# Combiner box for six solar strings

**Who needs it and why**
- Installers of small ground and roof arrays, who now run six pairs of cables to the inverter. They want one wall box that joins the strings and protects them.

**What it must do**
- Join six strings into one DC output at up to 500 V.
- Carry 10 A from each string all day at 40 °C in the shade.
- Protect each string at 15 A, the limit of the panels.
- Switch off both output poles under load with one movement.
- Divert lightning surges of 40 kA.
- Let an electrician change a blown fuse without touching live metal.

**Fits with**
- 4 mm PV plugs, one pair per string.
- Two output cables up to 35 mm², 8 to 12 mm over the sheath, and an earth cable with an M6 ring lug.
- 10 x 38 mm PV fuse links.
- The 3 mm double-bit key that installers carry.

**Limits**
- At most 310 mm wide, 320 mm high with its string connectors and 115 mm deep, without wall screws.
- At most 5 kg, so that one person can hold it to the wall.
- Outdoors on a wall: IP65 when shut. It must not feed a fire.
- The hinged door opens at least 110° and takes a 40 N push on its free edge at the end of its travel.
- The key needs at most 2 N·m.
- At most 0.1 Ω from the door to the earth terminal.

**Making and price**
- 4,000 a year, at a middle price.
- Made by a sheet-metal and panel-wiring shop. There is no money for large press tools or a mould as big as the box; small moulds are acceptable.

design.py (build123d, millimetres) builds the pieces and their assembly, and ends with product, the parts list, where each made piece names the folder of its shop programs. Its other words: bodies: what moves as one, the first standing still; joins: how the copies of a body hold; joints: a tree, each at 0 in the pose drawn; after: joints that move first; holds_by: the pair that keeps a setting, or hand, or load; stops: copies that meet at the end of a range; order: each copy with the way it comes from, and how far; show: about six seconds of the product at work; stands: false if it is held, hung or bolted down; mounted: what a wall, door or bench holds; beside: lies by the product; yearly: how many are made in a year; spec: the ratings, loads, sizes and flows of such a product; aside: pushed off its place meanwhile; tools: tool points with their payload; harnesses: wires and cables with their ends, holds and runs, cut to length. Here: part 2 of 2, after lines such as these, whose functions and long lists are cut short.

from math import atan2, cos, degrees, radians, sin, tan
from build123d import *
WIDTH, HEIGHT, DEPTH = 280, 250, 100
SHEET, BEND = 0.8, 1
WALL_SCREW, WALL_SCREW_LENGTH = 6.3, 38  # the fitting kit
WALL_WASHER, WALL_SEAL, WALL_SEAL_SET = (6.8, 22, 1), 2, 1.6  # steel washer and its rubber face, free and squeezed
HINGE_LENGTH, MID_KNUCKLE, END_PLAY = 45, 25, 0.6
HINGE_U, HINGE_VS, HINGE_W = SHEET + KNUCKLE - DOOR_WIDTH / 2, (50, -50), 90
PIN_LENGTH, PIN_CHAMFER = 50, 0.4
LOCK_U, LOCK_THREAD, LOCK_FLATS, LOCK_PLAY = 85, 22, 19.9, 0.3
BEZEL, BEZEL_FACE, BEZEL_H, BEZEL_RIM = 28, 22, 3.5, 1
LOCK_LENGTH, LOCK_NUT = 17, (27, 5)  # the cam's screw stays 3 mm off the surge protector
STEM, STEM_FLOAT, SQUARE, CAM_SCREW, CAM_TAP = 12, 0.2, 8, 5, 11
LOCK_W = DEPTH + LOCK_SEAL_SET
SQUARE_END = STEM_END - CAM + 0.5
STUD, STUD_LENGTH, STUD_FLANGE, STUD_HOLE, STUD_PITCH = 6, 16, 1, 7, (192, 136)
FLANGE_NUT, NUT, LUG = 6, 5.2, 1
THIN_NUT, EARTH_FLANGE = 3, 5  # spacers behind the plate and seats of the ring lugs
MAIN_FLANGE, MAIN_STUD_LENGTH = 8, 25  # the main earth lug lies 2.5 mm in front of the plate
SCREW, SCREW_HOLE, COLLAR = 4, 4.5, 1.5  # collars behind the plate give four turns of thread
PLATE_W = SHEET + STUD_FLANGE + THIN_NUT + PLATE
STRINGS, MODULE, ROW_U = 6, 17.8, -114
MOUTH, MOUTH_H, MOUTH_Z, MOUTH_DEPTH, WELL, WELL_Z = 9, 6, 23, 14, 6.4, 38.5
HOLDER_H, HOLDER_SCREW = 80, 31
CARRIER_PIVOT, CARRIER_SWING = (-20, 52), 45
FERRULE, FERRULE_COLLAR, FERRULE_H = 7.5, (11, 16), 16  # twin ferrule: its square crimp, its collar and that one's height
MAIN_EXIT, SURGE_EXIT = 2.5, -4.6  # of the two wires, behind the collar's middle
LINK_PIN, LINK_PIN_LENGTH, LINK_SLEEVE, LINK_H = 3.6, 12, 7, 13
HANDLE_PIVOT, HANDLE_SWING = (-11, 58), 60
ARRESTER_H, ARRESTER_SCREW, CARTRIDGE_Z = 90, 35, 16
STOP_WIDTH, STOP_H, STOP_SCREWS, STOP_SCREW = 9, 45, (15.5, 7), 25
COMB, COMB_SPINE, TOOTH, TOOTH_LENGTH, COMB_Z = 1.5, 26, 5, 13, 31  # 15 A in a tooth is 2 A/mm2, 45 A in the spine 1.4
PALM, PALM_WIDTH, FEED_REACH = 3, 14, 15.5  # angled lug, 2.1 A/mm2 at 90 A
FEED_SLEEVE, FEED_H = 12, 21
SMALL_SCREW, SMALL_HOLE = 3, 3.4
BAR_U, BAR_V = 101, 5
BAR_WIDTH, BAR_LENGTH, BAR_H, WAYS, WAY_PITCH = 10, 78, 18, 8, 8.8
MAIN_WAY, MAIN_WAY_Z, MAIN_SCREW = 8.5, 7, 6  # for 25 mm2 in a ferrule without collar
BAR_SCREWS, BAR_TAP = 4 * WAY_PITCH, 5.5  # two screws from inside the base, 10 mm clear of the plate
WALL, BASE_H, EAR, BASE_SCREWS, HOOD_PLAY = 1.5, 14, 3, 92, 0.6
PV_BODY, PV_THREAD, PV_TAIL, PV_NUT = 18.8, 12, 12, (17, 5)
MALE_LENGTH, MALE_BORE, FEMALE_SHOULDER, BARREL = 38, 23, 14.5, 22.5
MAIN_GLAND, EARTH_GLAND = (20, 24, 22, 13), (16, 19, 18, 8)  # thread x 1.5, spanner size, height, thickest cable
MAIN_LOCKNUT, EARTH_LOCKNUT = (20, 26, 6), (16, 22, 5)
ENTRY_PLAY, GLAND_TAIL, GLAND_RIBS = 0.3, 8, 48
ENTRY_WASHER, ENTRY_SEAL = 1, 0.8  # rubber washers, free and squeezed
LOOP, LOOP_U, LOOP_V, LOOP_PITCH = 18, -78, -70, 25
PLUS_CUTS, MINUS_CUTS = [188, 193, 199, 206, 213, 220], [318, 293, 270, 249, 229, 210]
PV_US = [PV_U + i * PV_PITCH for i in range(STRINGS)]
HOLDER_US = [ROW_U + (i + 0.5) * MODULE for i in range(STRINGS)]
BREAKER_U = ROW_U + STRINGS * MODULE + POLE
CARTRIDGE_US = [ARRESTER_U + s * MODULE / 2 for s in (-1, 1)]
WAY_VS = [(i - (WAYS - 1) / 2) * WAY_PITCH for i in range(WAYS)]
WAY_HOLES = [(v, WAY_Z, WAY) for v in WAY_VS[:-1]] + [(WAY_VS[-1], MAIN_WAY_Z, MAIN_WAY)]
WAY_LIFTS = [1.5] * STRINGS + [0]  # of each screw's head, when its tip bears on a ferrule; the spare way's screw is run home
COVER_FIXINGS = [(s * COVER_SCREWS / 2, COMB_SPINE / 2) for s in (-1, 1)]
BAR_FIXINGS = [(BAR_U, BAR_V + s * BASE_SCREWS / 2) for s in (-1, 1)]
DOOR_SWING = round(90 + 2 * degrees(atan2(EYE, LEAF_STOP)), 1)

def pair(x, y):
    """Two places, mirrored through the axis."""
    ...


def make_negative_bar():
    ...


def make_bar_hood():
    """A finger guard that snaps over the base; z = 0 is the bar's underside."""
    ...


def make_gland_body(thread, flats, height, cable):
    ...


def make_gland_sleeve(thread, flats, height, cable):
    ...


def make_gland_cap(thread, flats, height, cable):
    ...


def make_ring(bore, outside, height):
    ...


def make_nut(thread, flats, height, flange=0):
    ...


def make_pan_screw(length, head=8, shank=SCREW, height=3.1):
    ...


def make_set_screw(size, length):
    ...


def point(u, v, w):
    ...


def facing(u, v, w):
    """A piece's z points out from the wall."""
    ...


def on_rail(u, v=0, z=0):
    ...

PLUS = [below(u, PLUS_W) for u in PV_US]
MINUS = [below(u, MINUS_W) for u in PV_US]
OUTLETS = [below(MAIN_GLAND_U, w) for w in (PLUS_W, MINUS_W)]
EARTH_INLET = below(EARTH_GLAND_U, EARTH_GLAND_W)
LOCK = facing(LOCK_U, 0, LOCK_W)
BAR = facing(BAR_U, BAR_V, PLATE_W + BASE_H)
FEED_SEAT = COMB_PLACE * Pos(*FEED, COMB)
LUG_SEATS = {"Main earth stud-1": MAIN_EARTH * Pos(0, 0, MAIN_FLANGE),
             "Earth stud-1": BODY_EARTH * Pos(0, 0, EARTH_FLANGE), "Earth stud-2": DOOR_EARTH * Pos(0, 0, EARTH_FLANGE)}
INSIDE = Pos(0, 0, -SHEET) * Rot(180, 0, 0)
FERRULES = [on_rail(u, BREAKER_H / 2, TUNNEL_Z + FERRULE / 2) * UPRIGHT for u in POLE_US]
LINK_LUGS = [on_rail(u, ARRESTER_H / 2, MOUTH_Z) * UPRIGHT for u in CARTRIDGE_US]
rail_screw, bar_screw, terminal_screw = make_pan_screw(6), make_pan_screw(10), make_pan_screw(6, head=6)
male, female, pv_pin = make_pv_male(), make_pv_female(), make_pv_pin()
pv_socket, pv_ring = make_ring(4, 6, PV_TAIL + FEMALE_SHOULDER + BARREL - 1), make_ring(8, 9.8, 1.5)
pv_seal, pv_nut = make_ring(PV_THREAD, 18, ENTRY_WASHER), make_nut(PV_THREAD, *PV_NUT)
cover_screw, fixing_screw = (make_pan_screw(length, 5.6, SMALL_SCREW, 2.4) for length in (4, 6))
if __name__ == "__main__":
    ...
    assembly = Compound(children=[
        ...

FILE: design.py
        *[facing(u, v, PLATE_W + EAR) * make_pan_screw(8) for u, v in BAR_FIXINGS],  # Base screw
        BAR * make_negative_bar(),  # Negative bar-1
        BAR * make_bar_hood(),  # Bar hood-1
        *[BAR * Pos(0, v, BAR_H + lift) * bar_screw for v, lift in zip(WAY_VS, WAY_LIFTS)],  # Bar screw
        BAR * Pos(0, WAY_VS[-1], BAR_H + 1) * make_set_screw(MAIN_SCREW, 10),  # Main screw-1
        *[BAR * Pos(x, y, -WALL) * Rot(180, 0, 0) * fixing_screw for x, y in pair(0, BAR_SCREWS / 2)],  # Bar fixing screw
        *[p * male for p in PLUS],  # PV male
        *[p * pv_pin for p in PLUS],  # PV pin
        *[p * female for p in MINUS],  # PV female
        *[p * Pos(0, 0, -PV_TAIL) * pv_socket for p in MINUS],  # PV socket
        *[p * Pos(0, 0, FEMALE_SHOULDER + 1.5) * pv_ring for p in MINUS],  # PV ring
        *[p * pv_seal for p in PLUS + MINUS],  # PV seal
        *[p * INSIDE * pv_nut for p in PLUS + MINUS],  # PV nut
        *[p * make_gland_body(*MAIN_GLAND) for p in OUTLETS],  # Output gland
        *[p * make_gland_cap(*MAIN_GLAND) for p in OUTLETS],  # Output gland cap
        *[p * make_gland_sleeve(*MAIN_GLAND) for p in OUTLETS],  # Output gland sleeve
        *[p * make_ring(*MAIN_GLAND[:2], ENTRY_WASHER) for p in OUTLETS],  # Output gland seal
        *[p * INSIDE * make_nut(*MAIN_LOCKNUT) for p in OUTLETS],  # Output gland nut
        EARTH_INLET * make_gland_body(*EARTH_GLAND),  # Earth gland-1
        EARTH_INLET * make_gland_cap(*EARTH_GLAND),  # Earth gland cap-1
        EARTH_INLET * make_gland_sleeve(*EARTH_GLAND),  # Earth gland sleeve-1
        EARTH_INLET * make_ring(*EARTH_GLAND[:2], ENTRY_WASHER),  # Earth gland seal-1
        EARTH_INLET * INSIDE * make_nut(*EARTH_LOCKNUT),  # Earth gland nut-1
    ])


# ---------------------------------------------------------------- product

def made(folder, material, finish, **more):
    return {"folder": folder, "material": material, "finish": finish, **more}


def bought(name, material, finish, grams, **more):
    return {"bought": name, "material": material, "finish": finish, "grams": grams, **more}


def thread(male, d, pitch, z0, z1, at=((0, 0),)):
    return [{"male": male, "d": d, "pitch": pitch, "from": [x, y, z0], "to": [x, y, z1]} for x, y in at]


def copies(count, *names, first=1):
    return [f"{name}-{i}" for name in names for i in range(first, first + count)]


def put(what, way, travel):
    return {"put": what, "from": way, "travel": travel}


RIGHT, LEFT, FRONT, BACK, ABOVE, BENEATH = [1, 0, 0], [-1, 0, 0], [0, -1, 0], [0, 1, 0], [0, 0, 1], [0, 0, -1]
GREY = "#d7d9d8 paint"  # RAL 7035 textured powder
HOLDER = "DIN rail fuse holder 10 x 38, 32 A 1000 V DC"
BREAKER = "circuit breaker 2-pole 125 A 500 V DC"
ARRESTER = "surge protector type 2, 2-pole 40 kA 500 V DC"
END_STOP = "screw end stop for 35 mm rail"
MALE, FEMALE = (f"PV panel connector 4 mm {kind}, M12, 30 A 1000 V DC, IP67" for kind in ("male", "female"))
GLAND_20 = "cable gland M20 x 1.5, short, cable 7 to 13 mm, nylon, IP68"
GLAND_16 = "cable gland M16 x 1.5, short, cable 4 to 8 mm, nylon, IP68"
SEALING_WASHER = "bonded sealing washer 6.8 x 22, stainless steel and EPDM"
EACH = range(1, STRINGS + 1)
OPENED = {"lock": 90, "door": 110}


def terminal(copy, u, v):
    return {"on": copy, "by": "ferrule", "at": on_rail(u, v, MOUTH_Z).position, "out": BENEATH}


def sleeved(device, copy, mouth):
    # The wire is crimped into a lug or ferrule, which the device's screw holds
    return {"on": device, "drawn": copy, "by": "screw", "at": mouth.position, "out": ABOVE}


def pole(index, offset):
    """The main and the surge wire of a pole are crimped into one ferrule."""
    return sleeved("Breaker-1", f"Twin ferrule-{index + 1}", FERRULES[index] * Pos(0, offset, FERRULE_H))


def surge(index):
    return sleeved("Surge protector-1", f"Link lug-{index + 1}", LINK_LUGS[index] * Pos(0, 0, LINK_H))


def way(index):
    """Clamped in the box, with the bar's insulator held forward off its two screws; the ferrule lies low in its hole."""
    v, z, size = WAY_HOLES[index]
    return {"on": "Negative bar-1", "by": "ferrule", "at": (BAR * Pos(BAR_WIDTH / 2, v, z - size / 8)).position, "out": RIGHT}


def crimp(housing, contact, place):
    # No plug: the connector's own contact is crimped on and clicked in from inside the box
    return {"on": housing, "drawn": contact, "by": "MC4", "keyed": "wire colour and cut length", "at": (place * Pos(0, 0, -PV_TAIL)).position, "out": ABOVE}


def lug(stud, out):
    return {"on": stud, "by": "ring M6", "at": LUG_SEATS[stud].position, "out": out, "row": LUG_SEATS[stud].z_axis.direction}


def lead(name, net, size, amps, start, end, length, through):
    """One wire, bent by hand along its points."""
    return {"name": name, "after": "Plate nut-1", "ends": {"a": start, "b": end}, "wires": [[net, "a.1", "b.1", size, amps]],
            "runs": [{"via": ["a", length, *[point(*p) for p in through], "b"], "dressed": True}]}


def string_plus(i):
    """From a front connector through a service loop to its fuse."""
    u, v = LOOP_U + i * LOOP_PITCH, LOOP_V
    loop = [(u + LOOP * cos(radians(a)), v + LOOP * sin(radians(a)), 46 + a / 12) for a in range(180, -91, -45)]
    tail = [((u + 2 * HOLDER_US[i]) / 3 - 4, v - 2, 34)]
    return lead(f"String {i + 1} plus", f"PV{i + 1}+", "4 mm2 red XLPO 600 V", 15, crimp(f"PV male-{i + 1}", f"PV pin-{i + 1}", PLUS[i]),
                terminal(f"Fuse holder-{i + 1}", HOLDER_US[i], -HOLDER_H / 2), PLUS_CUTS[i], loop + tail)


def string_minus(i):
    """From a rear connector, behind the loops and up the right side to the bar."""
    u, v, w = PV_US[i], -48 - 7 * i, 42 - 4.5 * i
    arch = [(u + 18 - 3 * i, v - 14 + i, 21), (u + 42 - 5 * i, v, 20), (76, -74 - 2 * i, w), (104 + i, -79 - 1.5 * i, w),
            (122 + 1.5 * i, -58 - 2 * i, w), (124 + 1.5 * i, BAR_V + WAY_VS[i] - 14, w)]
    return lead(f"String {i + 1} minus", "DC-", "4 mm2 blue XLPO 600 V", 15, crimp(f"PV female-{i + 1}", f"PV socket-{i + 1}", MINUS[i]),
                way(i), MINUS_CUTS[i], arch)


# Wires and bars are sized for all that the fuses pass, 6 x 15 A; a string is planned at two thirds of its fuse.
# The surge and earth wires carry no lasting current. The installer wires the breaker's lower terminals and the main earth stud.
HARNESSES = [
    *[string_minus(i) for i in range(STRINGS)],
    *[string_plus(i) for i in range(STRINGS)],
    lead("Main plus", "DC+", "25 mm2 red silicone 600 V", 90, sleeved("Comb busbar-1", "Feed lug-1", FEED_SEAT * Pos(0, -FEED_REACH, FEED_H)),
         pole(0, MAIN_EXIT), 96, [(-25, 97, 39)]),
    lead("Main minus", "DC-", "25 mm2 blue silicone 600 V", 90, pole(1, MAIN_EXIT), way(WAYS - 1), 170,
         [(30, 88, 33), (134, 84, 26), (134, 36, 26)]),
    lead("Surge plus", "DC+", "6 mm2 red XLPO 600 V", 0, pole(0, SURGE_EXIT), surge(0), 76, [(29, 81, 50)]),
    lead("Surge minus", "DC-", "6 mm2 blue XLPO 600 V", 0, pole(1, SURGE_EXIT), surge(1), 62, [(51, 80, 38)]),
    lead("Earth link", "PE", "6 mm2 green-yellow", 0, terminal("Surge protector-1", CARTRIDGE_US[1], -ARRESTER_H / 2),
         lug("Main earth stud-1", ABOVE), 53, []),
    {"name": "Door strap", "after": "Spacer nut-1", "ends": {"a": lug("Earth stud-1", ABOVE), "b": lug("Earth stud-2", LEFT)},
     "runs": [["a", 135, point(-128, -12, 68), point(-112, -22, 80), point(-108, -50, 84), "b"]], "wires": [["PE", "a.1", "b.1", "4 mm2 flex clear", 0]]},
]

product = {
    "name": "Six-string PV combiner box",
    "yearly": 4000,
    "pieces": {
        "Body": made("body", "steel DC01", GREY),
        "Top panel": made("top_panel", "steel DC01", GREY),
        "Bottom panel": made("bottom_panel", "steel DC01", GREY),
        "Door": made("door", "steel DC01", GREY),
        "Door gasket": made("gasket", "foam", "black foam"),
        "Body hinge leaf": made("body_leaf", "structural steel S355", GREY),
        "Door hinge leaf": made("door_leaf", "steel DC01", GREY),
        "Hinge pin": made("hinge_pin", "stainless steel 304", "stainless steel"),
        "Lock housing": made("lock_housing", "zinc", "chrome", threads=thread(True, LOCK_THREAD, 1.5, -1, -LOCK_LENGTH)),
        "Lock driver": made("lock_driver", "zinc", "chrome", threads=thread(False, CAM_SCREW, 0.8, SQUARE_END, SQUARE_END + CAM_TAP)),
        "Lock plate": made("lock_plate", "steel DC01", GREY),
        "Lock seal": made("lock_seal", "rubber EPDM", "black rubber"),
        "Cam": made("cam", "structural steel S355", "zinc steel"),
        "Mounting plate": made("plate", "steel DC01", GREY),
        "DIN rail": made("rail", "galvanised steel DX51D", "zinc steel"),
        "Comb busbar": made("comb", "copper ETP", "tin", threads=thread(False, SMALL_SCREW, 0.5, 0, COMB, COVER_FIXINGS)),
        "Comb cover": made("comb_cover", "PC V0", "white plastic"),
        "Negative bar": made("negative_bar", "brass C360", "tin"),
        "Bar base": made("bar_base", "PA6 V0", "black plastic"),
        "Bar hood": made("bar_hood", "PA6 V0", "#1c5f9e plastic"),
        "Wall seal": bought(SEALING_WASHER, "rubber EPDM", "grey rubber", 0.8),
        "Wall washer": bought(SEALING_WASHER, "stainless steel 304", "stainless steel", 2.7),
        "Wall screw": {"bought": "TAPPING 6.3x38", "finish": "stainless steel"},
        "Door key": bought("double-bit cabinet key 3 mm, DIN 43668", "zinc", "chrome", 25),
        "Hinge clip": {"bought": "DIN6799 4", "finish": "stainless steel"},
        "Driver seal": {"bought": "ORING 11.5x1.5"},
        "Lock nut": bought("panel nut M22x1.5, hexagon 27, 5 thick, brass", "brass", "nickel", 11, threads=thread(False, LOCK_THREAD, 1.5, 0, LOCK_NUT[1])),
        "Cam screw": bought("flanged button screw M5 x 10, 10.9, with locking patch", "steel", "zinc steel", 3, threads=thread(True, CAM_SCREW, 0.8, 0, -10)),
        "Plate stud": bought("weld stud M6 x 16, ISO 13918 PT, steel 4.8", "mild steel S235", "steel", 3, threads=thread(True, STUD, 1, STUD_FLANGE, STUD_LENGTH)),
        **{name: bought(f"flanged earthing weld stud M6 x {length}, steel 4.8, copper plated", "mild steel S235", "copper", grams, threads=thread(True, STUD, 1, flange, length))
           for name, flange, length, grams in (("Earth stud", EARTH_FLANGE, STUD_LENGTH, 7), ("Main earth stud", MAIN_FLANGE, MAIN_STUD_LENGTH, 12))},
        "Feed stud": {"bought": "STUD M6x12"},
        "Spacer nut": {"bought": "ISO4035 M6"},
        "Plate nut": bought("serrated flange nut M6, class 8, zinc plated, DIN 6923", "steel, class 8", "zinc steel", 3.8, threads=thread(False, STUD, 1, 0, FLANGE_NUT)),
        "Lug washer": bought("conical contact washer M6, 12.2 x 1.2, zinc plated", "steel", "zinc steel", 0.8),
        "Lug nut": {"bought": "ISO4032 M6"},
        "Cover screw": bought("pan head screw M3 x 4, nylon", "PA6", "white plastic", 0.1, threads=thread(True, SMALL_SCREW, 0.5, 0, -4)),
        "Bar fixing screw": {"bought": "ISO7045 M3x6"},
        "Rail screw": {"bought": "ISO7045 M4x6"},
        "Base screw": {"bought": "ISO7045 M4x8"},
        "Bar screw": {"bought": "ISO7045 M4x10", "finish": "brass"},
        "Main screw": {"bought": "ISO4026 M6x10", "finish": "brass"},
        "End stop": bought(END_STOP, "PA6 V0", "#55545a plastic", 10, threads=thread(False, SCREW, 0.7, 0, 12, [(0, v) for v in STOP_SCREWS])),
        "End stop screw": bought("cheese head screw M4 x 25", "steel", "zinc steel", 2.5, threads=thread(True, SCREW, 0.7, 0, -STOP_SCREW)),  # sold with the stop
        "Fuse holder": bought(HOLDER, "PA6-GF30 V0", "#d5d5d0 plastic", 32, threads=thread(False, SCREW, 0.7, COMB_Z + COMB + 1, WELL_Z, pair(0, HOLDER_SCREW))),
        "Fuse carrier": bought(HOLDER, "PA6-GF30 V0", "#d5d5d0 plastic", 6),
        "Holder contact": bought(HOLDER, "copper", "tin", 7),
        "Holder screw": bought(HOLDER, "steel", "blackened steel", 1, threads=thread(True, SCREW, 0.7, 0, -6)),
        "Fuse link": bought("fuse link gPV 10 x 38, 15 A 1000 V DC", "ceramic", "white plastic", 8),  # white ceramic with silvered copper caps
        "Breaker": bought(BREAKER, "PA6-GF30 V0", "#f1f0ea plastic", 300),
        "Breaker handle": bought(BREAKER, "PA6-GF30 V0", "#1f6fb5 plastic", 8),
        "Breaker flag": bought(BREAKER, "PC", "#1e9650 plastic", 0.1),
        "Breaker screw": bought(BREAKER, "steel", "zinc steel", 1),
        "Surge protector": bought(ARRESTER, "PA6-GF30 V0", "#e5322b plastic", 100),
        "Surge cartridge": bought(ARRESTER, "PA6-GF30 V0", "#e5322b plastic", 50),
        "Surge flag": bought(ARRESTER, "PC", "#1e9650 plastic", 0.1),
        "Surge screw": bought(ARRESTER, "steel", "zinc steel", 1),
        "Feed lug": bought("tubular cable lug 25 mm2 M6, angled 90 degrees, sleeved", "copper", "red plastic", 13),
        "Twin ferrule": bought("insulated twin ferrule, 35 mm2 in all", "copper", "red plastic", 3),
        "Link lug": bought("insulated crimp pin terminal 6 mm2", "copper", "red plastic", 2),
        "PV male": bought(MALE, "PA6 V0", "black plastic", 6, threads=thread(True, PV_THREAD, 1.5, 0, -PV_TAIL)),
        "PV pin": bought(MALE, "copper", "tin", 2),
        "PV female": bought(FEMALE, "PA6 V0", "black plastic", 5, threads=thread(True, PV_THREAD, 1.5, 0, -PV_TAIL)),
        "PV socket": bought(FEMALE, "copper", "tin", 2),
        "PV ring": bought(FEMALE, "silicone", "red rubber", 0.1),
        "PV seal": bought("sealing washer M12, 12 x 18, EPDM", "rubber EPDM", "black rubber", 0.2),
        "PV nut": bought("locknut M12 x 1.5, nylon", "PA6", "black plastic", 1, threads=thread(False, PV_THREAD, 1.5, 0, PV_NUT[1])),
        **{name + part: entry for name, unit, (d, _, nut) in (("Output gland", GLAND_20, MAIN_LOCKNUT), ("Earth gland", GLAND_16, EARTH_LOCKNUT))
           for part, entry in {
               "": bought(unit, "PA6", "white plastic", d / 4, threads=thread(True, d, 1.5, ENTRY_SEAL, -GLAND_TAIL)),
               " cap": bought(unit, "PA6", "white plastic", d / 8),
               " sleeve": bought(unit, "rubber", "black rubber", 0.5),
               " seal": bought(unit, "rubber", "white rubber", 0.2),
               " nut": bought(unit, "PA6", "white plastic", d / 10, threads=thread(False, d, 1.5, 0, nut))}.items()},
    },
    "bodies": {
        "box": ["Body-1"],
        "door": copies(1, "Door", "Door gasket", "Lock housing", "Lock seal", "Lock nut", "Driver seal", "Lock plate", "Door hinge leaf")
        + copies(2, "Hinge pin") + copies(4, "Hinge clip") + ["Earth stud-2", "Lug washer-3", "Lug nut-3"],
        "cam": copies(1, "Lock driver", "Cam", "Cam screw"),
        "handle": ["Breaker handle-1"],
        **{f"carrier {i}": [f"Fuse carrier-{i}", f"Fuse link-{i}"] for i in EACH},
    },
    "joins": [
        *[[c, "Body-1", "weld"] for c in copies(4, "Plate stud") + copies(1, "Main earth stud", "Earth stud", "Top panel", "Bottom panel")],  # stud and TIG welds
        ["Body hinge leaf-1", "Body-1", "weld"],  # spot welds every 20 mm along the neck
        *[[c, "Door-1", "weld"] for c in ("Door hinge leaf-1", "Lock plate-1", "Earth stud-2")],  # spot and stud welds; the corner seams take in the leaf's ends
        ["Door gasket-1", "Door-1", "glue"],
        *[[f"Fuse link-{i}", f"Fuse carrier-{i}", "snap"] for i in EACH],  # the link lies in the cradle and spring clips grip its caps
        ["Feed stud-1", "Comb busbar-1", "press"],  # self-clinching
        ["Bar hood-1", "Bar base-1", "snap"],
    ],
    "joints": [
        {"name": "door", "type": "hinge", "on": "box", "moves": "door", "at": point(HINGE_U, 0, HINGE_W), "axis": BENEATH,
         "range": [0, DOOR_SWING], "after": {"lock": 90}, "holds_by": "hand"},
        {"name": "lock", "type": "hinge", "on": "door", "moves": "cam", "at": LOCK.position, "axis": BACK,
         "range": [0, 90], "holds_by": ["Driver seal-1", "Lock driver-1"]},
        {"name": "breaker", "type": "hinge", "on": "box", "moves": "handle", "at": on_rail(BREAKER_U, *HANDLE_PIVOT).position, "axis": LEFT,
         "range": [0, HANDLE_SWING], "after": OPENED, "holds_by": ["Breaker handle-1", "Breaker-1"]},
        *[{"name": f"fuse {i}", "type": "hinge", "on": "box", "moves": f"carrier {i}", "at": on_rail(u, *CARRIER_PIVOT).position, "axis": RIGHT,
           "range": [0, CARRIER_SWING], "after": OPENED, "holds_by": [f"Fuse carrier-{i}", f"Fuse holder-{i}"]} for i, u in zip(EACH, HOLDER_US)],
    ],
    "stops": [
        {"joint": "door", "at": DOOR_SWING, "between": ["Door hinge leaf-1", "Body hinge leaf-1"]},
        *[{"joint": "lock", "at": angle, "between": ["Cam-1", "Lock housing-1"]} for angle in (0, 90)],
    ],
    "order": [
        {"put": ["Body-1"]},
        put(copies(4, "Plate stud") + ["Main earth stud-1"], FRONT, 110),
        {"put": ["Earth stud-1"], "path": [[40, 0, 0], [0, -60, 0]]},
        put(["Top panel-1"], ABOVE, 30),
        put(["Bottom panel-1"], BENEATH, 30),
        put(["Body hinge leaf-1"], LEFT, 30),
        put(copies(4, "Spacer nut"), FRONT, 110),  # after the welded shell is powder coated
        *[{"put": [c], "path": [[40, 0, 0], [0, -60, 0]]} for c in ("Lug washer-2", "Lug nut-2")],
        put(copies(2 * STRINGS, "PV seal"), BENEATH, 20),
        put(copies(STRINGS, "PV male", "PV pin"), BENEATH, 30),
        put(copies(STRINGS, "PV female", "PV socket", "PV ring"), BENEATH, 60),
        put(copies(2, "Output gland", "Output gland cap", "Output gland sleeve", "Output gland seal"), BENEATH, 60),
        put(copies(1, "Earth gland", "Earth gland cap", "Earth gland sleeve", "Earth gland seal"), BENEATH, 60),
        {"put": copies(2 * STRINGS, "PV nut") + copies(2, "Output gland nut"), "path": [[0, 0, 30], [0, -110, 0]]},
        {"put": ["Earth gland nut-1"], "path": [[0, 0, 30], [-10, 0, 0], [0, -110, 0]]},
        {"group": "chassis", "steps": [
            {"put": ["Mounting plate-1"]},
            put(["DIN rail-1"], FRONT, 20),
            put(copies(2, "Rail screw"), FRONT, 20),
            put(["End stop-1"], LEFT, 30),
            # The holders come complete and take their links with the carrier tipped out; all devices can also be clipped on from the front
            *[step for i in EACH for step in (
                {"group": f"fused {i}", "steps": [
                    {"put": [f"Fuse link-{i}"]},
                    put([f"Fuse carrier-{i}"], BENEATH, 50),
                    put([f"Fuse holder-{i}"] + copies(2, "Holder contact", "Holder screw", first=2 * i - 1), BACK, 40)]},
                put([f"@fused {i}"], RIGHT, 240))],
            put(["Breaker-1", "Breaker handle-1"] + copies(2, "Breaker flag") + copies(4, "Breaker screw"), RIGHT, 140),
            put(["Surge protector-1"] + copies(3, "Surge screw"), RIGHT, 80),
            *[put(copies(1, "Surge cartridge", "Surge flag", first=i), FRONT, 70) for i in (1, 2)],
            put(["End stop-2"], RIGHT, 50),
            put(copies(4, "End stop screw"), FRONT, 70),
            {"group": "comb", "steps": [
                {"put": ["Comb busbar-1"]},
                put(["Feed stud-1"], BENEATH, 30),
                *[put([c], ABOVE, 30) for c in ("Feed lug-1", "Lug washer-5", "Lug nut-5")]]},
            put(["@comb"], ABOVE, 60),
            put(["Comb cover-1"], ABOVE, 30),
            put(copies(2, "Cover screw", "Twin ferrule", "Link lug"), ABOVE, 60)]},
        {"put": ["@chassis"], "path": [[0, -22, 0], [6, 0, 0], [0, -100, 0]]},  # 234 wide through an opening of 240
        put(copies(4, "Plate nut"), FRONT, 110),
        *[put([c], FRONT, 110) for c in ("Lug washer-1", "Lug nut-1", "Lug washer-4", "Lug nut-4")],
        {"group": "terminal", "steps": [
            {"put": ["Bar base-1"]},
            put(["Negative bar-1"], FRONT, 30),
            put(copies(2, "Bar fixing screw"), BACK, 30),
            put(copies(WAYS - 1, "Bar screw") + ["Main screw-1"], FRONT, 30),
            put(["Bar hood-1"], FRONT, 40)]},
        {"put": ["@terminal"], "path": [[0, -40, 0], [-11, 0, 0], [0, -70, 0]]},
        put(copies(2, "Base screw"), FRONT, 110),
        # The fitting kit goes in on site
        *[{"put": copies(1, *names, first=i), "path": [[0, -45, 0], [0, 0, 8 if i % 2 else -8], [0, -100, 0]]}
          for i in range(1, 5) for names in (("Wall seal", "Wall washer"), ("Wall screw",))],
        {"group": "door", "steps": [
            {"put": ["Door-1"]},
            put(["Door hinge leaf-1", "Lock plate-1", "Earth stud-2"], BACK, 30),
            put(["Door gasket-1", "Lug washer-3"], BACK, 30),  # after coating
            put(["Lug nut-3"], BACK, 30),  # it comes off again for the strap once the door hangs
            put(["Lock seal-1"], FRONT, 10),
            put(["Lock housing-1"], FRONT, 30),
            put(["Lock nut-1"], BACK, 30),
            put(["Driver seal-1"], FRONT, 20),
            put(["Lock driver-1"], FRONT, 30),
            put(["Cam-1"], BACK, 20),
            put(["Cam screw-1"], BACK, 20)]},
        put(copies(2, "Hinge pin"), ABOVE, PIN_LENGTH),
        {"put": ["@door"], "path": [[-10.3, 0, 0], [0, -60, 0]], "aside": {pin: [0, 0, HINGE_LENGTH + 3] for pin in copies(2, "Hinge pin")}},
        put(copies(4, "Hinge clip"), BACK, 7),
        put(["Door key-1"], ABOVE, 20),
    ],
    "show": [
        {"move": {"lock": 90}, "seconds": 0.8},
        {"move": {"door": 110}, "seconds": 1.8},
        {"move": {"fuse 3": CARRIER_SWING}, "seconds": 0.8},
        {"move": {"fuse 3": 0}, "seconds": 0.8},
        {"move": {"breaker": HANDLE_SWING}, "seconds": 0.8},
        {"move": {"door": 0}, "seconds": 1.5},
        {"move": {"lock": 0}, "seconds": 0.6},
    ],
    "harnesses": HARNESSES,
    "spec": {
        "size": [WIDTH, LOCK_W + BEZEL_H + WALL_SCREW_LENGTH - SHEET - WALL_SEAL_SET - WALL_WASHER[2], HEIGHT + MALE_LENGTH],  # with the wall screws
        "grams": 3880,
        "volts": 500, "amps": 90, "hz": 0, "ka": 6, "watts_lost": 30, "cooling": "AN", "ip": 65,
        "swap": {"pull": FRONT, "grip": "Fuse carrier-1", "release": "snap rib", "live": False, "tools": True},  # the door key
        "mates": [["DIN rail-1", "DIN rail"], ["Fuse holder-1", "DIN foot"], ["Breaker-1", "DIN foot"], ["Surge protector-1", "DIN foot"],
                  ["Fuse link-1", "fuse 10x38"], ["Fuse holder-1", "holder 10x38"], ["Comb busbar-1", "comb"],
                  ["PV male-1", "PV male"], ["PV female-1", "PV female"], ["Main earth stud-1", "stud M6"],
                  ["Output gland-1", "gland M20"], ["Bottom panel-1", "gland hole M20", OUTLETS[0].position, BENEATH],
                  ["Earth gland-1", "gland M16"], ["Bottom panel-1", "gland hole M16", EARTH_INLET.position, BENEATH]],
    },
    "stands": False,
    "mounted": ["Body-1"] + copies(4, "Wall screw"),
    "beside": ["Door key-1"],
}
